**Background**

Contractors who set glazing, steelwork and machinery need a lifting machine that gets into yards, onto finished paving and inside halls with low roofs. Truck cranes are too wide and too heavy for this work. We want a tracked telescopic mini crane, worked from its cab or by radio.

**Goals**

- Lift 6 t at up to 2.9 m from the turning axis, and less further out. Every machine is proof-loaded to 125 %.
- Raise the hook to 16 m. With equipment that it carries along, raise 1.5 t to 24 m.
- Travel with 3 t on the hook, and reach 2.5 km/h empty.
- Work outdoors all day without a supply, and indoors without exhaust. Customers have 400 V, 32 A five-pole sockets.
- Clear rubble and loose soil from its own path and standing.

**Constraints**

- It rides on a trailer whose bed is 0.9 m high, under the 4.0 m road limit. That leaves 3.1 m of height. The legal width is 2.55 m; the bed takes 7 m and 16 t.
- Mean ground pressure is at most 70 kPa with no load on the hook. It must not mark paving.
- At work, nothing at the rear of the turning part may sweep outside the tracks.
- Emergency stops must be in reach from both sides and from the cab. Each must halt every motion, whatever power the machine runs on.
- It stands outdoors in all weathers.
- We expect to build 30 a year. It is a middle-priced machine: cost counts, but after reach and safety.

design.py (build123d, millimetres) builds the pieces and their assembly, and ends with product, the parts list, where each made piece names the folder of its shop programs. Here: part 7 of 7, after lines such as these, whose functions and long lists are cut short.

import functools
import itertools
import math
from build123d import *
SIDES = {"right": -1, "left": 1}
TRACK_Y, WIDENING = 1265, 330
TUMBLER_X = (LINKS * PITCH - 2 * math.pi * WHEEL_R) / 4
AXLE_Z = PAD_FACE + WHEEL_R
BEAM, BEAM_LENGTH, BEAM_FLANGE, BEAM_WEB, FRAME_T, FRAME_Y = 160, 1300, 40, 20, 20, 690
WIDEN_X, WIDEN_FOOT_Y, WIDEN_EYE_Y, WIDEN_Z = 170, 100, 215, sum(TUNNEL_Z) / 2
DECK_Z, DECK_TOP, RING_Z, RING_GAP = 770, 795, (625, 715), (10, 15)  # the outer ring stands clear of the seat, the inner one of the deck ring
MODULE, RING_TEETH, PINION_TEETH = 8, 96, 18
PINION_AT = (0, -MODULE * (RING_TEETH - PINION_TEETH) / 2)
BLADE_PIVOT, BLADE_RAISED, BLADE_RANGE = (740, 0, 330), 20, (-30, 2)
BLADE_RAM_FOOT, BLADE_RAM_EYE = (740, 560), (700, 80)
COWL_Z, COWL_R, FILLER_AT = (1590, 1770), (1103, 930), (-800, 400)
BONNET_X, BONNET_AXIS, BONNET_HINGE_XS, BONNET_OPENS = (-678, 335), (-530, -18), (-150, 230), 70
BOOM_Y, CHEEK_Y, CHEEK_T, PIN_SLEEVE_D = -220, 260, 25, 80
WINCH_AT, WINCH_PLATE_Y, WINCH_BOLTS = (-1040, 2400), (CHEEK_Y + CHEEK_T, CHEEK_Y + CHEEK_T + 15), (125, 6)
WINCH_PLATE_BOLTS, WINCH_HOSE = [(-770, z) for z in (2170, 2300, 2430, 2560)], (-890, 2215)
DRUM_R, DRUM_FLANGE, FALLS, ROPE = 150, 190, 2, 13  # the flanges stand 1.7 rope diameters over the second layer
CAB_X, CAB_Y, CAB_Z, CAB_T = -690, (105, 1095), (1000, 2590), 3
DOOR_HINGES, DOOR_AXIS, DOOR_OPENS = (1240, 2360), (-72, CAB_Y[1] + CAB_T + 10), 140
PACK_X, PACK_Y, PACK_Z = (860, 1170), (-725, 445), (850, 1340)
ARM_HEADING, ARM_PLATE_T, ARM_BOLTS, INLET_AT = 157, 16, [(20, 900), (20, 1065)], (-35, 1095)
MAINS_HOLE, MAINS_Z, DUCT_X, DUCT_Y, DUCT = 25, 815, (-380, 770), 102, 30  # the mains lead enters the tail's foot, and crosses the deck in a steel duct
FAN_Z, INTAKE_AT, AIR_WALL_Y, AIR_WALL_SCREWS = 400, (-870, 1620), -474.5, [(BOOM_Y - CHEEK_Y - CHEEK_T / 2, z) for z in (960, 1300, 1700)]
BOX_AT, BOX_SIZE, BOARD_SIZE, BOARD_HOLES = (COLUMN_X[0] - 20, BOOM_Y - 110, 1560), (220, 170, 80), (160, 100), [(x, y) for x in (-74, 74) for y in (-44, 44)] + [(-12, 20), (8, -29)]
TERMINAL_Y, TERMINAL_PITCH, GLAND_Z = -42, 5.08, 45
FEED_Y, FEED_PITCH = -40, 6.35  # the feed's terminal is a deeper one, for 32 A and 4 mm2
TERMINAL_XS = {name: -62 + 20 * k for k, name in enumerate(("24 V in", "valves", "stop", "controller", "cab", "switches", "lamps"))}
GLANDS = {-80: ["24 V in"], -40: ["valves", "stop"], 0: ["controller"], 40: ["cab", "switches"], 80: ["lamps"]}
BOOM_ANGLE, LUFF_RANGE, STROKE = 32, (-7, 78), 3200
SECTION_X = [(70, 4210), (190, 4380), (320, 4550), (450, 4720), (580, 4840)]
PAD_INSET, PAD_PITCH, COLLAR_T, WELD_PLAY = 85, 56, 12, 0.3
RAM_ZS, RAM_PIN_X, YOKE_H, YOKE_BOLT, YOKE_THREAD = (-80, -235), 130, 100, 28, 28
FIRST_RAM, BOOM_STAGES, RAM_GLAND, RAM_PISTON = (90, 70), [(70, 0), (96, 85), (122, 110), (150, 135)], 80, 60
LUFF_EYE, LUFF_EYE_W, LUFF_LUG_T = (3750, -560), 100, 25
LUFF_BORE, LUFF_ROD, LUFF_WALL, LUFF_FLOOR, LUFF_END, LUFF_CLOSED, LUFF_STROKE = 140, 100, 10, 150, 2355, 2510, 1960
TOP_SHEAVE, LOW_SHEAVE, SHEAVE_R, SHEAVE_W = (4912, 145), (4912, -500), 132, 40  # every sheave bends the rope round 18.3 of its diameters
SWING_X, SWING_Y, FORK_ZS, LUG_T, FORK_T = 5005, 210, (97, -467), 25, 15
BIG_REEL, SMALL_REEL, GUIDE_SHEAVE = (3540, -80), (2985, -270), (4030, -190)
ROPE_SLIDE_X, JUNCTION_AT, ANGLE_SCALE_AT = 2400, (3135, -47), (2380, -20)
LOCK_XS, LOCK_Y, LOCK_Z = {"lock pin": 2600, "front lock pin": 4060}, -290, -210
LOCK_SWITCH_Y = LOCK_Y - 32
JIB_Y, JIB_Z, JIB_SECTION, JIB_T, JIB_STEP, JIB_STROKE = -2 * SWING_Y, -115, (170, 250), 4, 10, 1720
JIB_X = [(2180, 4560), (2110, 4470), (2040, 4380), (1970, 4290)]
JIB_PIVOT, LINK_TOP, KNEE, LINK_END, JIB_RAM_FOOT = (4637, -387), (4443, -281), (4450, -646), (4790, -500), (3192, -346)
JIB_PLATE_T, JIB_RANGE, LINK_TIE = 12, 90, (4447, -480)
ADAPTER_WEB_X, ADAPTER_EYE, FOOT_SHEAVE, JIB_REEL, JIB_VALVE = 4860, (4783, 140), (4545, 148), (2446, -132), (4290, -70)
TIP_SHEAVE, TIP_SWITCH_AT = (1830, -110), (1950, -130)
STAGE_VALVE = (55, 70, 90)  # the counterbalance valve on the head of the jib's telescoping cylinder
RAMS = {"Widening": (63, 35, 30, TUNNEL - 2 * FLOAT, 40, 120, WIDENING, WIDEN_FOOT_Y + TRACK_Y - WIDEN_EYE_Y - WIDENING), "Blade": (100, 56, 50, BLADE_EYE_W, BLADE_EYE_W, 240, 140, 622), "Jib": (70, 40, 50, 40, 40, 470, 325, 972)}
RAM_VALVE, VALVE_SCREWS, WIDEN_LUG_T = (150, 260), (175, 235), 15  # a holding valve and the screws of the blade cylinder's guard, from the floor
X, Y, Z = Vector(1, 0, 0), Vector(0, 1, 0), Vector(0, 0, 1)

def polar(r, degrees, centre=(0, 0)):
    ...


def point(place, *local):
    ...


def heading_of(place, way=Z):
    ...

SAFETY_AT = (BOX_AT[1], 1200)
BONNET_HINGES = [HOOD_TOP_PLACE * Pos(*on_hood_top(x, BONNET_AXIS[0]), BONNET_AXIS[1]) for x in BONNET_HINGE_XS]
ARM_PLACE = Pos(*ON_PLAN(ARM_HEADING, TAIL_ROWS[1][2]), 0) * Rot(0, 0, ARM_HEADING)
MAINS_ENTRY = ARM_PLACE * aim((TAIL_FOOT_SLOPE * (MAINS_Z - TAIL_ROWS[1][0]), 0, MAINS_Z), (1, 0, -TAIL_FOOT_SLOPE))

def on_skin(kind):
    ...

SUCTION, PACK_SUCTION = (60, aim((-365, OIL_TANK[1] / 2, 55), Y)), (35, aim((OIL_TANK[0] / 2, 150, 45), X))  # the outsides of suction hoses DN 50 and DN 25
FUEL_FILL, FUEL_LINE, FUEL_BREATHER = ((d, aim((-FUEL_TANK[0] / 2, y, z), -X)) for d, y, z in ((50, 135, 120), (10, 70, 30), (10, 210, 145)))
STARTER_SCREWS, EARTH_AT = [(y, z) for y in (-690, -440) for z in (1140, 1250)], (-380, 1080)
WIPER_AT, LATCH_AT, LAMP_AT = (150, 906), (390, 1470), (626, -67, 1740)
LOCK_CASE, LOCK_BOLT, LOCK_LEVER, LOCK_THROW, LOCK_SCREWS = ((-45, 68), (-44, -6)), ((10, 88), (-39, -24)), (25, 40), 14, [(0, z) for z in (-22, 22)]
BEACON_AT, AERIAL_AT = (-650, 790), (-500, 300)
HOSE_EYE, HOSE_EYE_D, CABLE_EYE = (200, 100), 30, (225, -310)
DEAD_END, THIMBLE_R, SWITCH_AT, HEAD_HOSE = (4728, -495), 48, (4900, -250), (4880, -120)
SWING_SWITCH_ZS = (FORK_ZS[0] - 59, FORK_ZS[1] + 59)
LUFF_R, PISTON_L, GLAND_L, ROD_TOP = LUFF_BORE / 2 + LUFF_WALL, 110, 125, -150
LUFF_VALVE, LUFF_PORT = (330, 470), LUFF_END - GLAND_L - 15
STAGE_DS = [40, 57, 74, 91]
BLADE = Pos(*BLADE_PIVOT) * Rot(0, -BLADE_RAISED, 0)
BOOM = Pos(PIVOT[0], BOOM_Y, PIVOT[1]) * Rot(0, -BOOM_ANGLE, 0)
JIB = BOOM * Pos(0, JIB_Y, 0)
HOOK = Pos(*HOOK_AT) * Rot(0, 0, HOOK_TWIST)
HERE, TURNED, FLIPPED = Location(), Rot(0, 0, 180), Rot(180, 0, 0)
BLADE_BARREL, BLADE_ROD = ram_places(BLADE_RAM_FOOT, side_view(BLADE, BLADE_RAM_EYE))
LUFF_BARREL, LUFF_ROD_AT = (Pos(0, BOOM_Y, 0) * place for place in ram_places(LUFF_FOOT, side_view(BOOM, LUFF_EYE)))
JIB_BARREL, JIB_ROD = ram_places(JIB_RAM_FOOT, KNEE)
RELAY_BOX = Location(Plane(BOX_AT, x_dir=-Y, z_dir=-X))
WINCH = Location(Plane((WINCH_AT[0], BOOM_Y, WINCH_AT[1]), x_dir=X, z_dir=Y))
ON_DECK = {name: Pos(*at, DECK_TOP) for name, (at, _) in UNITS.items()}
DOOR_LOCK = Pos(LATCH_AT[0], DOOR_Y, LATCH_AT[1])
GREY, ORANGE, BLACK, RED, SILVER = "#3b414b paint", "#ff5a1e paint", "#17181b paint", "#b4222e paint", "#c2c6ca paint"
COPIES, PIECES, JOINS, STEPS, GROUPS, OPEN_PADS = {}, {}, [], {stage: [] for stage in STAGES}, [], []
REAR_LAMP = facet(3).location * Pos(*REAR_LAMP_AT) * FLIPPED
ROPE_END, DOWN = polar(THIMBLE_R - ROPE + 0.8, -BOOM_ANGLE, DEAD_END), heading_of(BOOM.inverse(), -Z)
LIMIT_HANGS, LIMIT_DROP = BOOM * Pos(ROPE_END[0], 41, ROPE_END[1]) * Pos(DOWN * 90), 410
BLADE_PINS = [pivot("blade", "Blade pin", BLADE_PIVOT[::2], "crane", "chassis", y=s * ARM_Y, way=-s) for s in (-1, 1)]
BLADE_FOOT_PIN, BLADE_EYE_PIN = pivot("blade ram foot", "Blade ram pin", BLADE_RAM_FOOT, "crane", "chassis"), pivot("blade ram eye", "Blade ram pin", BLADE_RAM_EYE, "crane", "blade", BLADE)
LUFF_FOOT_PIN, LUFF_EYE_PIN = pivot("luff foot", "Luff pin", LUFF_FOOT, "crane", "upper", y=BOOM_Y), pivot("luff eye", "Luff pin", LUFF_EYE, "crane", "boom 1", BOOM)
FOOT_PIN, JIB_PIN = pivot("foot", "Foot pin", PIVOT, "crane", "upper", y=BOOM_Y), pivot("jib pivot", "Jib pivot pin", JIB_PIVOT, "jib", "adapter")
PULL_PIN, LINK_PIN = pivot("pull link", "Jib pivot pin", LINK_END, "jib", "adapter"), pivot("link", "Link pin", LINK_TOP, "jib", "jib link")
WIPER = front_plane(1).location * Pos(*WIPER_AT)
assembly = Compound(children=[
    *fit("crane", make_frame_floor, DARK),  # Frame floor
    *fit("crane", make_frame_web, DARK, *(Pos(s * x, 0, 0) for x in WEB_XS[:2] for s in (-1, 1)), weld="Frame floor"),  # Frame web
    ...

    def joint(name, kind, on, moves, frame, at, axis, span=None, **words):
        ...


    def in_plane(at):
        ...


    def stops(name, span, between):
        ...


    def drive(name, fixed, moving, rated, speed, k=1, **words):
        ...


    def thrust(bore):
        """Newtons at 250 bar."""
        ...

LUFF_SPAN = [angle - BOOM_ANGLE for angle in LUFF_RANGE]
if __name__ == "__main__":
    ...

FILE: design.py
    # The boom telescopes with the jib stowed: the lock pins stay in, the coupling is parted, the swing pins are drawn, and the head leaves the forks.
    # Four pin switches, one at each pin, bar telescoping while both kinds of pin are in. The joints show the other way of working, with the jib swung out
    UNLOCKED, SWUNG_OUT = dict.fromkeys(LOCK_XS, 200), {"jib swing": 180}
    HOOK_RISE, UNLATCHED = -450, {"door bolt": LOCK_THROW}  # the block lifts the limit weight, and only the override key lets it rise on to be stowed
    HIGHEST = {**UNLOCKED, **SWUNG_OUT, "limit weight": 100 - LIMIT_DROP, "luff": LUFF_SPAN[1], **{f"telescope {k}": STROKE for k in range(1, 5)}}
    LAY, EYE_R = (r - ROPE + 0.8 for r in (SHEAVE_R, THIMBLE_R))
    BODIES = {body: [label for label, copy in COPIES.items() if copy["body"] == body] for body in dict.fromkeys(copy["body"] for copy in COPIES.values())}

    def cable(d, *legs, finish="black rubber"):
        """A line through the corners of its legs (body, frame, corners), each corner rounded. It flexes between two bodies."""
        path = [(body, point(frame, *p)) for body, frame, corners in legs for p in corners]
        ways = [b - a for (_, a), (_, b) in zip(path, path[1:])]
        through = [(*path[0], ways[0].normalized())]
        for (body, p), before, after in zip(path[1:], ways, ways[1:]):
            r = min(5 * d, 0.45 * before.length, 0.45 * after.length)
            through += [(body, p - before.normalized() * r, before.normalized()), (body, p + after.normalized() * r, after.normalized())]
        return {"d": d, "finish": finish, "through": through + [(*path[-1], ways[-1].normalized())]}

    def on_upper(d, *corners):
        return cable(d, ("upper", HERE, corners))

    def gland(x, low):
        """Straight up from the height low into one gland of the relay box."""
        inside = point(RELAY_BOX, x, 5 - BOX_SIZE[1] / 2, GLAND_Z)
        return (inside.X, inside.Y, low), tuple(inside)

    def core(x, pad, finish):
        """From a gland to one clamp of a terminal."""
        return cable(3, ("upper", RELAY_BOX, [(x, 5 - BOX_SIZE[1] / 2, GLAND_Z), (x, -72, GLAND_Z), (pad, -62, 20), (pad, TERMINAL_Y - 5.8, 20)]), finish=finish)

    def rope(d, *points):
        return {"d": d, "finish": "steel", "through": [(body, point(frame, *p), heading_of(frame, Vector(way).normalized())) for body, frame, p, way in points]}

    def wrap(body, frame, centre, r, angles, turn, y=0):
        """Points of a rope on a sheave that lies across Y; turn is 1 for counter-clockwise seen from -Y."""
        return [(body, frame, (x, y, z), (u, 0, w)) for a in angles for (x, z), (u, w) in [(polar(r, a, centre), polar(turn, a + 90))]]

    FOOT_LOOP = [(-355, -200, 1100), (-355, -200, 1850), (-740, -200, 1990), (-820, -200, 2150)]
    FUEL_PORTS = [tuple(point(ON_DECK["Fuel tank"] * place, 0, 0, -8)) for _, place in (FUEL_FILL, FUEL_LINE, FUEL_BREATHER)]
    OIL_PORTS = [tuple(point(ON_DECK["Oil tank"] * place, 0, 0, -8)) for _, place in (SUCTION, PACK_SUCTION)]
    STOP_TAILS = [[tuple(point(place, 0, 0, -z)) for z in (41, 62)] for place in on_skin("stop")]
    # Supply and controls
    # 24 V, 80 A: alternator and battery, which the pack's charger feeds on mains -> isolator -> starter (35 mm2), and 30 A fuse -> relay box (4 mm2, on a 32 A terminal).
    # The relay board fuses each rail by itself: valves 10 A, safety relay 3 A, controller and sensors 7.5 A; and, by a relay each, cab 10 A and lamps 5 A.
    # The two NC channels of the four stop buttons (skirt, left panel, display, pack) and the radio's watchdog lie in series on the safety relay. It stays off
    #   until it is reset at the display. Its contacts feed the controller's valve outputs, the dump valve, the engine's fuel shut-off and the pack's contactor,
    #   so a stop drops all valves, closes the spring brakes and stops both pumps.
    # 400 V, 32 A: inlet -> fuses, RCD, contactor and soft starter -> pack motor (5 x 6 mm2) and its cooler's fan. The earth has a screw of its own in the pack's tray.
    #   The pack's unloader follows the bank's load signal: with the levers centred the pump's 22 l/min go to the tank at 10 bar (0.4 kW). Its cooler sheds 4 kW at 40 K.
    # 250 bar, 130 l/min: pump or pack pump -> valve bank. Its nine sections, each on a PWM output of the controller: two travel motors and, by the union's
    #   selectors, widening and blade (all through the union); slew; luff; the two boom cylinders; winch; and, by the hose reel and the jib valve, the jib's cylinders.
    #   Each brake is lifted by its motor's own line. Hoses and leads of one way are drawn as one line
    # Sensors, on the controller's CAN and inputs: slew encoder (union), track widths, boom length and angle (cable reel), second section (guide reel), luffing pressures,
    #   jib length, angle and pressures, the jib's pins, hoist limits (head and jib tip), tilt (controller), joysticks, pedals and display (cab harness).
    # The engine's fan draws 1.3 m3/s through the hood's three grilles (0.18 m2) and the cooler, and blows it out by the cowl's mesh and under the tail.
    CABLES = [
        rope(ROPE, ("boom 5", BOOM, in_plane(ROPE_END), DOWN), *wrap("hook", HOOK, (0, 0), LAY, range(-180, 1, 45), 1), *wrap("boom 5", BOOM, LOW_SHEAVE, LAY, (-BOOM_ANGLE, 0), 1),
             *wrap("boom 5", BOOM, TOP_SHEAVE, LAY, range(0, 91, 30), 1), *wrap("upper", HERE, WINCH_AT, DRUM_R + 1.5, (122, 160), 1, BOOM_Y)),
        rope(ROPE, *wrap("boom 5", BOOM, DEAD_END, EYE_R, range(10 - BOOM_ANGLE, 211 - BOOM_ANGLE, 40), 1), ("boom 5", BOOM, in_plane(polar(145, -95 - BOOM_ANGLE, ROPE_END)), DOWN)),  # its eye, to the ferrule
        rope(28, *(("boom 5", BOOM, in_plane(polar(r, -93 - BOOM_ANGLE, ROPE_END)), DOWN) for r in (110, 170))),  # pressed ferrule
        rope(4, ("boom 5", BOOM, (SWITCH_AT[0], 137, SWITCH_AT[1] - 91), -Z), ("boom 5", BOOM, (4790, 137, -560), (-1, 0, -1)), ("boom 5", HERE, tuple(LIMIT_HANGS.position), -Z),
             ("limit weight", HERE, tuple(LIMIT_HANGS.position - Z * LIMIT_DROP), -Z)),  # the limit weight's chain

        on_upper(SUCTION[0], OIL_PORTS[0], (-310, -395, 850), (-430, -115, 820), (-530, 75, 940), (-650, 220, 820), (-785, 405, 870), (-1160, 350, 820), (-1270, 415, 930), (-1190, 480, 1065), (-1021, 480, 1065)),  # suction
        on_upper(25, (-879, 500, 1065), (-770, 500, 1065), (-740, 480, 950), (-665, 380, 950), (-665, 120, 950), (-640, 70, 860), (-640, 3, 860)),  # pressure
        on_upper(25, (-610, -403, 880), (-610, -445, 880), (-520, -430, 1000), (-520, -420, 1130), (-520, -530, 1130), (-640, -520, 1180), (-719, -520, 1180)),  # return
        on_upper(25, (-719, -520, 1380), (-675, -530, 1380), (-600, -790, 1400), (-450, -780, 1520), (-281, -780, 1520)),  # cooler to filter
        on_upper(35, (-1030, -286, 1330), (-1030, -330, 1330), (-1140, -335, 1390), (-1140, -414, 1390)),  # coolant
        on_upper(60, (-950, -131, 1550), (-950, -250, 1550), (INTAKE_AT[0], -370, INTAKE_AT[1]), (INTAKE_AT[0], AIR_WALL_Y - 3, INTAKE_AT[1])),  # the engine breathes cool air
        on_upper(50, (*FILLER_AT, COWL_Z[1] - 21), (*FILLER_AT, 1500), (-745, 620, 1200), (-745, 640, 940), (-600, 705, 920), FUEL_PORTS[0]),  # fuel filler
        on_upper(10, FUEL_PORTS[1], (-690, 640, 825), (-700, 560, 900), (-725, 200, 900), (-725, 160, 1200), (-809, 160, 1200)),  # fuel
        on_upper(10, FUEL_PORTS[2], (-380, 780, 940), (-440, 740, 965), (-620, 735, 965), (-730, 690, 965), (-730, 650, 1220), (-770, 440, 1520), (-785, 415, COWL_Z[1] - 21)),  # its breather
        on_upper(PACK_SUCTION[0], OIL_PORTS[1], (530, -620, 840), (650, -580, 905), (770, -540, 1020), (885, -535, 980), (890, -470, 865), (885, -315, 905), (885, -125, 895), (885, 75, 970), (915, 110, 985), (959, 110, 985)),  # pack suction, with an elbow at the pump
        on_upper(20, (974, 135, 1070), (900, 185, 1010), (780, 185, 1000), (680, 132, 890), (-330, 132, 890), (-420, 140, 965), (-580, 110, 965), (-580, 60, 930), (-580, 3, 930)),  # pack pressure
        on_upper(8, (974, 155, 1090), (900, 205, 1035), (780, 205, 1030), (680, 152, 876), (-330, 152, 876), (-420, 160, 950), (-630, 130, 965), (-630, 60, 930), (-630, 3, 930)),  # load signal to the pack's unloader
        on_upper(20, (1071, 190, 985), (1125, 190, 985), (1125, 290, 1100), (1125, 374, 1100)),  # second pump to the pack's cooler
        on_upper(20, (905, 374, 1100), (905, 290, 1100), (895, 205, 970), (825, 205, 970), (825, -480, 940), (600, -535, 1080), (430, -535, 1300), (330, -535, 1530), (200, -620, 1525), (-60, -780, 1520), (-139, -780, 1520)),  # on to the filter
        on_upper(25, (-524, -380, 905), (-400, -380, 905), (-300, -330, 970), (-160, -320, 970), (-160, -312, 1290), (-51, -312, 1290)),  # slew motor
        on_upper(40, (-524, -110, 905), (-400, -110, 905), (-300, -120, 920), (0, -150, 920), (0, -120, 850), (0, -28, 850)),  # union
        on_upper(28, (-524, -335, 905), (-445, -335, 905), (-445, -320, 1060), (-410, -185, 1400), (-410, -185, 1860), (-700, -400, 1990), (WINCH_HOSE[0], -400, 2080), (WINCH_HOSE[0], -400, WINCH_HOSE[1]), (WINCH_HOSE[0], -585, WINCH_HOSE[1]),
                 (-1040, -582, 2240), (-1040, -582, 2344)),  # winch
        *(cable(10, ("upper", WINCH, [(s * 46, -15, -365), (s * 95, -15, -365), (s * 95, 45, -345), (s * 48, 45, -325)]), finish="steel") for s in (-1, 1)),  # its brake and drain pipes
        cable(28, ("upper", HERE, [(-524, -245, 905), (-400, -245, 905), (-300, -200, 1020), (-150, -150, 1020), (150, -150, 1200), (220, -390, 1380), (470, -390, 1380), (560, -400, 1650)]),
              ("luff barrel", LUFF_BARREL, [(-110, -190, 400), (-110, -51, 400)])),
        cable(16, ("luff barrel", LUFF_BARREL, [(-115, 0, LUFF_VALVE[1] + 1), (-115, 0, 600), (-100, 0, 800), (-100, 0, LUFF_PORT - 200), (-140, 0, LUFF_PORT), (-LUFF_R - 16, 0, LUFF_PORT)]), finish=BLACK),
        cable(28, ("upper", HERE, [(-524, -200, 905), (-355, -200, 905), *FOOT_LOOP]), ("boom 1", BOOM, [(-60, 0, -170), (20, 0, RAM_ZS[0]), (RAM_PIN_X - 39, 0, RAM_ZS[0])])),  # both boom cylinders, through their rods
        *(cable(16, ("boom 2", BOOM, [(SECTION_X[1][0] + 65, y, RAM_ZS[0] - YOKE_H / 2), (SECTION_X[1][0] + 65, y, RAM_ZS[1] + YOKE_H / 2)]), finish="steel") for y in (-90, 90)),  # on to the second cylinder
        cable(14, ("upper", HERE, [(-524, -155, 905), (-355, -155, 905), *((x, y + 50, z) for x, y, z in FOOT_LOOP)]), ("boom 1", BOOM, [(-60, 100, -150), (-80, 120, -50), (-50, 135, 55), (75, 140, 64), (3250, 140, 65), (3400, 198, 0), (BIG_REEL[0] - 51, 198, BIG_REEL[1])]), finish=ORANGE),
        cable(16, ("boom 1", BOOM, [(BIG_REEL[0], 270, BIG_REEL[1] + 264), (3850, 260, 184), (4080, *HOSE_EYE)]), *((f"boom {k + 1}", BOOM, [(SECTION_X[k][1] + 40, *HOSE_EYE)]) for k in range(4)),
              ("boom 5", BOOM, [(4860, 170, 20), (HEAD_HOSE[0], 190, HEAD_HOSE[1]), (HEAD_HOSE[0], -165, HEAD_HOSE[1]), (4885, -137, -160), (4885, -137, -184)])),
        cable(22, ("boom 5", BOOM, [(4915, -137, -316), (4915, -137, -380), (4960, -230, -330)]), ("adapter", JIB, [(4990, 0, -230), (4960, -230, -230), (4800, -270, -480)]),
              ("jib 1", JIB, [(4520, -215, -520), (4300, -180, -330), (4310, -120, -200), (4310, -120, -106)])),
        cable(22, ("jib 1", JIB, [(4290, -120, -34), (4290, -125, 90), (4470, -135, 235), (4660, -130, 190), (4645, -130, -20), (4660, -10, -50), (4665, -10, JIB_Z), (JIB_X[0][1] - 9 + STAGE_VALVE[0], -10, JIB_Z)])),
        *(cable(14, ("jib 1", JIB, [(4260 + 10 * s, -120, -106), (4230 + 10 * s, -125, -360), (4170, 115 * s, -470)]), ("jib barrels", JIB * JIB_BARREL, [(-10, 118 * s, 860), (0, 115 * s, RAMS["Jib"][5] + RAM_VALVE[1] + 1)])) for s in (-1, 1)),
        cable(6, ("jib 1", JIB, [(4234, -110, -50), (4130, -105, 20), (4050, -75, 16), (2680, -75, 16), (2600, -105, 16), (2560, -105, JIB_REEL[1]), (JIB_REEL[0] + 51, -105, JIB_REEL[1])])),
        cable(5, ("jib 1", JIB, [(JIB_REEL[0], -147, JIB_REEL[1] + 87), (2300, -147, -45)]), ("jib 4", JIB, [(2030, -135, -110), (TIP_SWITCH_AT[0] + 36, -90, TIP_SWITCH_AT[1])])),  # jib length and its hoist limit
        *(cable(28, ("chassis", HERE, [(0, s * 56, 380), (0, s * 150, 350), (0, s * 740, 330)]), (f"{side} track", HERE, [(-100, s * 900, 480), (-800, s * 940, 480), (-1151, s * 930, AXLE_Z), (-1151, s * 1090, AXLE_Z)])) for side, s in SIDES.items()),
        *(cable(12, ("chassis", HERE, [(s * 30, s * 48, 380), (s * 40, s * 130, 340), (s * 40, s * 225, WIDEN_Z), (s * 96, s * 225, WIDEN_Z)])) for s in SIDES.values()),
        *(cable(6, ("chassis", HERE, [(s * 49, s * 26, 400), (s * 75, s * 110, 380), (s * 75, s * 262, WIDEN_Z + 12), (s * 96, s * 262, WIDEN_Z + 12)])) for s in SIDES.values()),  # track width
        cable(16, ("chassis", HERE, [(-25, 50, 380), (-45, 150, 300), (-45, 640, 300), (60, 730, 360), (150, 720, 470), (190, 500, 470), (500, 400, 480), (540, 130, 480), (800, 130, 480)]), ("blade barrel", BLADE_BARREL, [(0, 130, 300), (-20, 80, 400), (-66, 52, 440), (-72, 21, 440)])),

        on_upper(14, (-457, -580, 1004), (-457, -580, 1130), (-440, -430, 1130), (-400, -300, 1300), *gland(-80, 1380)),  # battery to relay box
        *(core(x, TERMINAL_XS[name] + k * (FEED_PITCH if name == "24 V in" else TERMINAL_PITCH), finish) for x, names in GLANDS.items() for name in names for k, finish in enumerate(("red plastic", "blue plastic"))),
        on_upper(18, (-457, -830, 1004), (-457, -830, 1130), (-480, -550, 1130), (-480, -420, 1130), (-680, 100, 1060), (-809, 100, 1060)),  # battery to starter and alternator
        on_upper(12, *gland(-40, SAFETY_AT[1] + 81)),  # relay box to safety relay
        on_upper(12, *gland(0, 1400)[::-1], (-320, -210, 1400), (-300, -110, 1400), (-300, -110, 1464)),  # relay box to controller
        on_upper(12, (-280, -269, 1240), (-280, -140, 1240), (-300, -125, 1400), (-300, -125, 1464)),  # safe supply, feedback, reset and watchdog
        on_upper(10, (-311, -300, 1150), (-400, -290, 1150), (-610, -335, 1150), (-610, -335, 1026)),  # dump valve
        on_upper(8, (-311, -290, 1220), (-700, -150, 1220), (-809, -150, 1220)),  # fuel shut-off
        on_upper(14, (-300, -90, 1464), (-300, -90, 1250), (-610, -110, 1150), (-610, -110, 1026)),  # valve outputs
        on_upper(8, *STOP_TAILS[0], (30, -992, 840), (-395, -992, 840), (-395, -440, 840), (-285, -375, 1050), (-285, -375, 1119)),  # right stop button
        on_upper(8, *STOP_TAILS[1], (-710, 740, 1300), (-705, 75, 1300), (-400, -270, 1260), (-311, -285, 1260)),  # left stop button
        on_upper(8, (381, 265, 1030), (-440, 300, 1030), (-545, 545, 1030), (-545, 545, 945), (-400, 400, 945), (-450, 150, 975), (-450, -150, 1000), (-400, -280, 1190), (-311, -285, 1190)),  # the display's stop button
        on_upper(10, (940, -459, 1150), (940, -420, 1145), (880, -420, 1100), (880, -495, 1035), (800, -495, 1030), (600, -530, 905), (-350, -530, 905), (-350, -430, 905), (-285, -355, 1050), (-285, -355, 1119)),  # the pack's stop button and contactor
        on_upper(12, (970, -459, 1150), (970, -400, 1145), (878, -400, 1075), (878, -510, 1025), (800, -510, 1025), (600, -548, 925), (-395, -548, 925), (-400, -560, 1060), (-457, -580, 1060), (-457, -580, 1004)),  # charger
        on_upper(12, *gland(40, 1340)[::-1], (-420, -300, 1320), (-470, 0, 1150), (-470, 80, 960), (-440, 180, 945), (-420, 575, 930), (-560, 575, 900), (-560, 575, 1080), (-351, 575, 1080)),  # cab supply and its switches
        on_upper(16, (-300, -50, 1464), (-300, -50, 1330), (-440, 20, 1200), (-440, 85, 965), (-400, 180, 940), (-400, 560, 930), (-560, 560, 900), (-560, 560, 1060), (-351, 560, 1060)),  # cab harness
        on_upper(10, (-300, 444, 1040), (-300, 350, 1030), (300, 270, 1030), (381, 270, 1030)),  # display and its stop button
        on_upper(8, (-29, 600, 1040), (200, 600, 1030), (349, 600, 1030)),  # pedals
        on_upper(8, (-351, 640, 1100), (-660, 810, 1100), (-660, 810, 2450), (*BEACON_AT, 2520), (*BEACON_AT, CAB_Z[1] - 1)),  # beacon
        on_upper(8, (-351, 500, 1100), (-660, 140, 1100), (-660, 140, 2565), (250, 230, 2565), tuple(point(WIPER, 0, 0, -70)), tuple(point(WIPER, 0, 0, -17))),  # wiper
        on_upper(6, (-351, 520, 1100), (-670, 150, 1100), (-660, 150, 2500), *(tuple(point(REAR_LAMP, 0, 0, -z)) for z in (45, 17))),  # rear lamp
        on_upper(8, (-300, -30, 1464), (-300, -30, 1150), (-290, -90, 1040), (-120, -90, 1040), (0, 0, 1040), (0, 0, 941)),  # slip ring and slew encoder
        on_upper(8, (-311, -60, 1480), (-370, -60, 1480), (-370, -100, 1830), (-262, -100, 1978), (-190, -100, 1990), (300, -80, 1850), (450, -110, 1680), (*LAMP_AT[:2], 1640), (*LAMP_AT[:2], LAMP_AT[2] - 21)),  # tower lamp and pressure sensors
        on_upper(6, tuple(point(on_skin("lamp")[0], 0, 0, -46)), (620, -800, 910), (560, -545, 885), (-375, -545, 885), (-375, -440, 885), (-330, -420, 1100), *gland(80, 1300)),  # right lamp
        on_upper(6, tuple(point(on_skin("lamp")[1], 0, 0, -46)), (545, 850, 910), (550, 850, 860), (565, 700, 860), (565, 156, 895), (-340, 156, 895), (-470, 110, 960), (-470, 0, 1000), (-400, -400, 1200), *gland(80, 1300)),  # left lamp
        cable(8, ("upper", HERE, [(-311, -100, 1480), (-390, -120, 1480), *((x - 35, y + 80, z) for x, y, z in FOOT_LOOP[1:])]), ("boom 1", BOOM, [(-80, 130, -380), (60, 140, -405), (2750, 140, -405), (2860, 198, -350), (SMALL_REEL[0] - 51, 198, SMALL_REEL[1])])),
        cable(6, ("boom 1", BOOM, [(SMALL_REEL[0], 290, SMALL_REEL[1] - 189), (3800, 260, -420), (4120, *CABLE_EYE)]), *((f"boom {k + 1}", BOOM, [(SECTION_X[k][1] + 40, *CABLE_EYE)]) for k in range(4)),
              ("boom 5", BOOM, [(SWITCH_AT[0] - 80, 160, SWITCH_AT[1]), (SWITCH_AT[0] - 36, 140, SWITCH_AT[1])])),
        cable(6, ("boom 5", BOOM, [(4931, -140, -230), (4950, -150, -200), (4950, -178, SWING_SWITCH_ZS[0]), (SWING_X - 26, -178, SWING_SWITCH_ZS[0])])),  # upper swing pin's switch
        cable(6, ("boom 5", BOOM, [(4931, -140, -270), (4950, -126, -300), (4950, -126, -400), (4950, -178, SWING_SWITCH_ZS[1]), (SWING_X - 26, -178, SWING_SWITCH_ZS[1])])),  # lower swing pin's switch
        cable(6, ("boom 1", BOOM, [(LOCK_XS["front lock pin"] - 26, LOCK_SWITCH_Y, -365), (4005, LOCK_SWITCH_Y, -365), (4005, -160, -400), (3300, -150, -385), (3260, -98, -445), (3260, 98, -445), (3260, 183, -357), (3230, 181, -70), (JUNCTION_AT[0] + 43, 195, -70)])),  # front lock pin's switch
        cable(6, ("boom 1", BOOM, [(LOCK_XS["lock pin"] + 26, LOCK_SWITCH_Y, -365), (2680, LOCK_SWITCH_Y, -365), (2680, -160, -400), (3180, -150, -385), (3220, -98, -445), (3220, 98, -445), (3220, 183, -357), (JUNCTION_AT[0] + 20, 190, -150), (JUNCTION_AT[0] + 20, 198, JUNCTION_AT[1] - 33)])),  # rear lock pin's switch
        cable(8, ("boom 1", BOOM, [(JUNCTION_AT[0] - 20, 200, JUNCTION_AT[1] - 33), (JUNCTION_AT[0] - 20, 198, -150), (SMALL_REEL[0] + 36, 198, SMALL_REEL[1] + 36)])),
        cable(6, ("boom 1", BOOM, [(JUNCTION_AT[0] + 43, 200, JUNCTION_AT[1] + 18), (3300, 195, -20), (3900, 195, -20), (GUIDE_SHEAVE[0] - 20, 198, GUIDE_SHEAVE[1] + 47)])),
        cable(3, ("boom 1", BOOM, [(GUIDE_SHEAVE[0], 237, GUIDE_SHEAVE[1] - 87), (4240, 225, -270)]), ("boom 2", BOOM, [(4330, 168, -265), (SECTION_X[1][1] - COLLAR_T - 1, 168, -265)]), finish="steel"),  # second section's length
        cable(18, ("upper", ARM_PLACE, [(ARM_PLATE_T + 48, INLET_AT[0], INLET_AT[1] - 1), (ARM_PLATE_T + 48, INLET_AT[0], 880)]), ("upper", MAINS_ENTRY, [(0, 0, 75), (0, 0, -110)]),
              ("upper", HERE, [(-1130, 500, 805), (-700, 530, 805), (-430, 430, 805), (-450, DUCT_Y, 810), (825, DUCT_Y, 810), (825, 225, 1000), (890, 225, 1010), (890, 100, 1200), (900, -459, 1200)])),  # mains
        cable(4, ("upper", HERE, [(885, -480, 1119), (885, -480, EARTH_AT[1]), (PACK_X[0] + 8.5, EARTH_AT[0] - 45, EARTH_AT[1]), (PACK_X[0] + 8.5, EARTH_AT[0] - 12, EARTH_AT[1])]), finish="#9acd32 plastic"),  # earth
        on_upper(8, (1060, -459, 1230), (1060, 200, 1230), (1015, 232, 1130), (1015, 232, 986), (1015, 254, 986)),  # the pack cooler's fan
        on_upper(18, (1015, -459, 1180), (1015, -390, 1180), (1015, -350, 1145), (1015, -291, 1145))]  # pack motor

    product = {
        "name": "Telescopic crawler crane", "yearly": 30, "pieces": PIECES, "bodies": BODIES, "joins": JOINS,
        "joints": [
            *(entry for side, s in SIDES.items() for entry in (
                joint(f"{side} widening", "slide", "chassis", f"{side} track", HERE, (s * WIDEN_X, s * FRAME_Y, WIDEN_Z), s * Y, [-WIDENING, 0]),
                joint(f"{side} travel", "hinge", f"{side} track", f"{side} sprocket", HERE, (-TUMBLER_X, s * TRACK_Y, AXLE_Z), Y),
                joint(f"{side} idler", "hinge", f"{side} track", f"{side} idler", HERE, (TUMBLER_X, s * TRACK_Y, AXLE_Z), Y))),
            joint("blade", "hinge", "chassis", "blade", HERE, BLADE_PIVOT, -Y, BLADE_RANGE),
            joint("blade barrel", "hinge", "chassis", "blade barrel", BLADE_BARREL, (0, 0, 0), Y),
            joint("blade rod", "slide", "blade barrel", "blade rod", BLADE_BARREL, (0, 0, RAMS["Blade"][5]), Z),
            joint("slew", "hinge", "chassis", "upper", HERE, (0, 0, DECK_Z), Z),
            joint("pinion", "hinge", "upper", "pinion", HERE, (*PINION_AT, DECK_Z), Z),
            joint("luff", "hinge", "upper", "boom 1", BOOM, (0, 0, 0), -Y, LUFF_SPAN),
            joint("luff barrel", "hinge", "upper", "luff barrel", LUFF_BARREL, (0, 0, 0), Y),
            joint("luff rod", "slide", "luff barrel", "luff rod", LUFF_BARREL, (0, 0, LUFF_END), Z),
            *(joint(f"telescope {k}", "slide", f"boom {k}", f"boom {k + 1}", BOOM, (SECTION_X[k - 1][1], 0, RAM_ZS[0]), X, [0, STROKE], after=SWUNG_OUT) for k in range(1, 5)),
            joint("winch", "hinge", "upper", "drum", WINCH, (0, 0, 0), Z),
            joint("hoist", "cord", "boom 5", "hook", BOOM, in_plane(ROPE_END), DOWN, [HOOK_RISE, 18000], after=HIGHEST),
            joint("limit weight", "cord", "boom 5", "limit weight", LIMIT_HANGS, (0, 0, 0), DOWN, [100 - LIMIT_DROP, 0], holds_by="load"),
            joint("door", "hinge", "upper", "door", HERE, (*DOOR_AXIS, DOOR_HINGES[0]), Z, [0, DOOR_OPENS], after=UNLATCHED, holds_by=["Hinge socket-1", "Hinge pin-1"]),
            joint("door bolt", "slide", "door", "door bolt", DOOR_LOCK, (LOCK_LEVER[1], sum(LOCK_BOLT[1]) / 2, 0), -X, [0, LOCK_THROW], holds_by="hand"),
            joint("bonnet", "hinge", "upper", "bonnet", BONNET_HINGES[0], (0, 0, 0), -X, [0, BONNET_OPENS], holds_by=["Bonnet leaf-1", "Bonnet hinge-1"]),

            *(joint(name, "slide", "boom 1", name, BOOM, (x, LOCK_Y, LOCK_Z), Z, [0, 200], loose=True) for name, x in LOCK_XS.items()),
            joint("jib swing", "hinge", "boom 5", "adapter", BOOM, (SWING_X, -SWING_Y, JIB_Z), Z, [0, 180], after=UNLOCKED, holds_by=["Lock pin-1", "Stow lug-1"]),
            joint("jib luff", "hinge", "adapter", "jib 1", JIB, in_plane(JIB_PIVOT), -Y, [0, JIB_RANGE], after=SWUNG_OUT),
            joint("jib link", "hinge", "jib 1", "jib link", JIB, in_plane(LINK_TOP), Y),
            joint("pull link", "hinge", "adapter", "pull link", JIB, in_plane(LINK_END), Y),
            joint("jib barrels", "hinge", "jib 1", "jib barrels", JIB, in_plane(JIB_RAM_FOOT), Y),
            joint("jib rods", "slide", "jib barrels", "jib rods", JIB * JIB_BARREL, (0, 0, RAMS["Jib"][5]), Z),
            *(joint(f"jib telescope {k}", "slide", f"jib {k}", f"jib {k + 1}", JIB, (JIB_X[k - 1][0], 0, JIB_Z), -X, [0, JIB_STROKE], after=SWUNG_OUT) for k in range(1, 4))],
        "stops": [
            *(stop for k, side in enumerate(SIDES, 1) for stop in stops(f"{side} widening", (-WIDENING, 0), [f"Widening rod-{k}", f"Widening barrel-{k}"])),
            *stops("telescope 1", (0, STROKE), ["First ram barrel-1", "First ram rod-1"]),
            *(stop for k in range(2, 5) for stop in stops(f"telescope {k}", (0, STROKE), [f"Boom stage {k}-1", f"Boom stage {k - 1}-1"])),
            *stops("door", [DOOR_OPENS], ["Hinge socket-1", "Hinge pin-1"]), *stops("door bolt", (0, LOCK_THROW), ["Door bolt-1", "Door lock-1"]),
            *stops("bonnet", [0], ["Buffer-3", "Latch rib-1"]), *stops("bonnet", [BONNET_OPENS], ["Bonnet leaf-1", "Bonnet hinge-1"]),
            *stops("jib swing", [0], ["Jib 1 lower-1", "Rest block-1"]), *stops("jib swing", [180], ["Swing stop-1", "Head lug-1"]),
            *(stop for k in range(1, 4) for stop in stops(f"jib telescope {k}", (0, JIB_STROKE), [f"Jib stage {k + 1}-1", f"Jib stage {k}-1"]))],
        "loops": [{"between": between, "at": point(frame, *in_plane(at)), "axis": Y} for between, frame, at in (
            (["blade rod", "blade"], BLADE, BLADE_RAM_EYE), (["luff rod", "boom 1"], BOOM, LUFF_EYE), (["pull link", "jib link"], JIB, KNEE), (["jib rods", "jib link"], JIB, KNEE))],
        "couples": [
            *({"follows": f"{side} idler", "drive": f"{side} travel", "between": [f"Idler-{k}", f"Sprocket-{k}"], "belt": f"Track chain-{k}"} for k, side in enumerate(SIDES, 1)),
            {"follows": "pinion", "drive": "slew", "ratio": -RING_TEETH / PINION_TEETH, "between": ["Slew pinion-1", "Slew inner-1"]},
            {"follows": "hoist", "drive": "winch", "ratio": math.radians(DRUM_R) / FALLS, "drum": "Winch drum-1"}],
        "drives": [
            *(drive(f"{side} travel", "Travel motor", "Travel hub", 12500, 190, k) for k, side in enumerate(SIDES, 1)),
            *(drive(f"{side} widening", "Widening barrel", "Widening rod", thrust(RAMS["Widening"][0]), 40, k) for k, side in enumerate(SIDES, 1)),
            drive("blade", "Blade barrel", "Blade rod", thrust(RAMS["Blade"][0]) * 0.2, 12),
            drive("slew", "Slew gearbox", "Slew pinion", 3200 * RING_TEETH / PINION_TEETH, 12),
            drive("luff", "Luff barrel", "Luff rod", thrust(LUFF_BORE) * 0.84, 3),  # on its shortest arm, with the boom lowest; from 25 to 45 degrees the arm is 1.4 m
            drive("telescope 1", "First ram barrel", "First ram rod", thrust(FIRST_RAM[0]), 160),
            *(drive(f"telescope {k + 1}", f"Boom stage {k}", f"Boom stage {k + 1}", thrust(bore), round(160 * (FIRST_RAM[0] / bore) ** 2)) for k, (_, bore) in enumerate(BOOM_STAGES) if bore),
            drive("winch", "Winch frame", "Winch drum", 35 * DRUM_R, 340),
            drive("jib luff", "Jib barrel", "Jib rod", 2 * thrust(RAMS["Jib"][0]) * 0.17, 4),  # on the linkage's shortest arm
            *(drive(f"jib telescope {k}", f"Jib stage {k}", f"Jib stage {k + 1}", thrust(STAGE_DS[k] - 10), 120) for k in range(1, 4))],
        "tools": [{"on": "Hook-1", "at": point(HOOK, 0, 0, -485), "payload_kg": 6000}],  # 6 t out to about 2.9 m radius; beyond, the load limiter holds the crane to its chart
        "digs": ["Cutting edge-1", "Mouldboard-1", "Blade end-1", "Blade end-2"],
        "cables": CABLES,
        "order": GROUPS + STEPS["crane"],
        "show": [{"move": {"right travel": 240, "left travel": 240, "blade": BLADE_RANGE[0] + 10, "right widening": -WIDENING, "left widening": -WIDENING}, "seconds": 1},
                 {"move": {"right widening": 0, "left widening": 0, **UNLOCKED, "luff": 15, "winch": 600}, "seconds": 0.7},
                 {"move": {"jib swing": 180, "luff": 35}, "seconds": 1.2},
                 {"move": {**{f"telescope {k}": 1700 for k in range(1, 5)}, "jib luff": 45, **{f"jib telescope {k}": 900 for k in range(1, 4)}, "winch": 2300}, "seconds": 1.8},
                 {"move": {"slew": 70, "winch": 1200}, "seconds": 1.5}],
        "spec": {"grams": 13760000, "loads": [{"on": "Hook-1", "newtons": 58860, "way": -Z}, {"in": "Luff barrel-1", "bar": 250}]}}
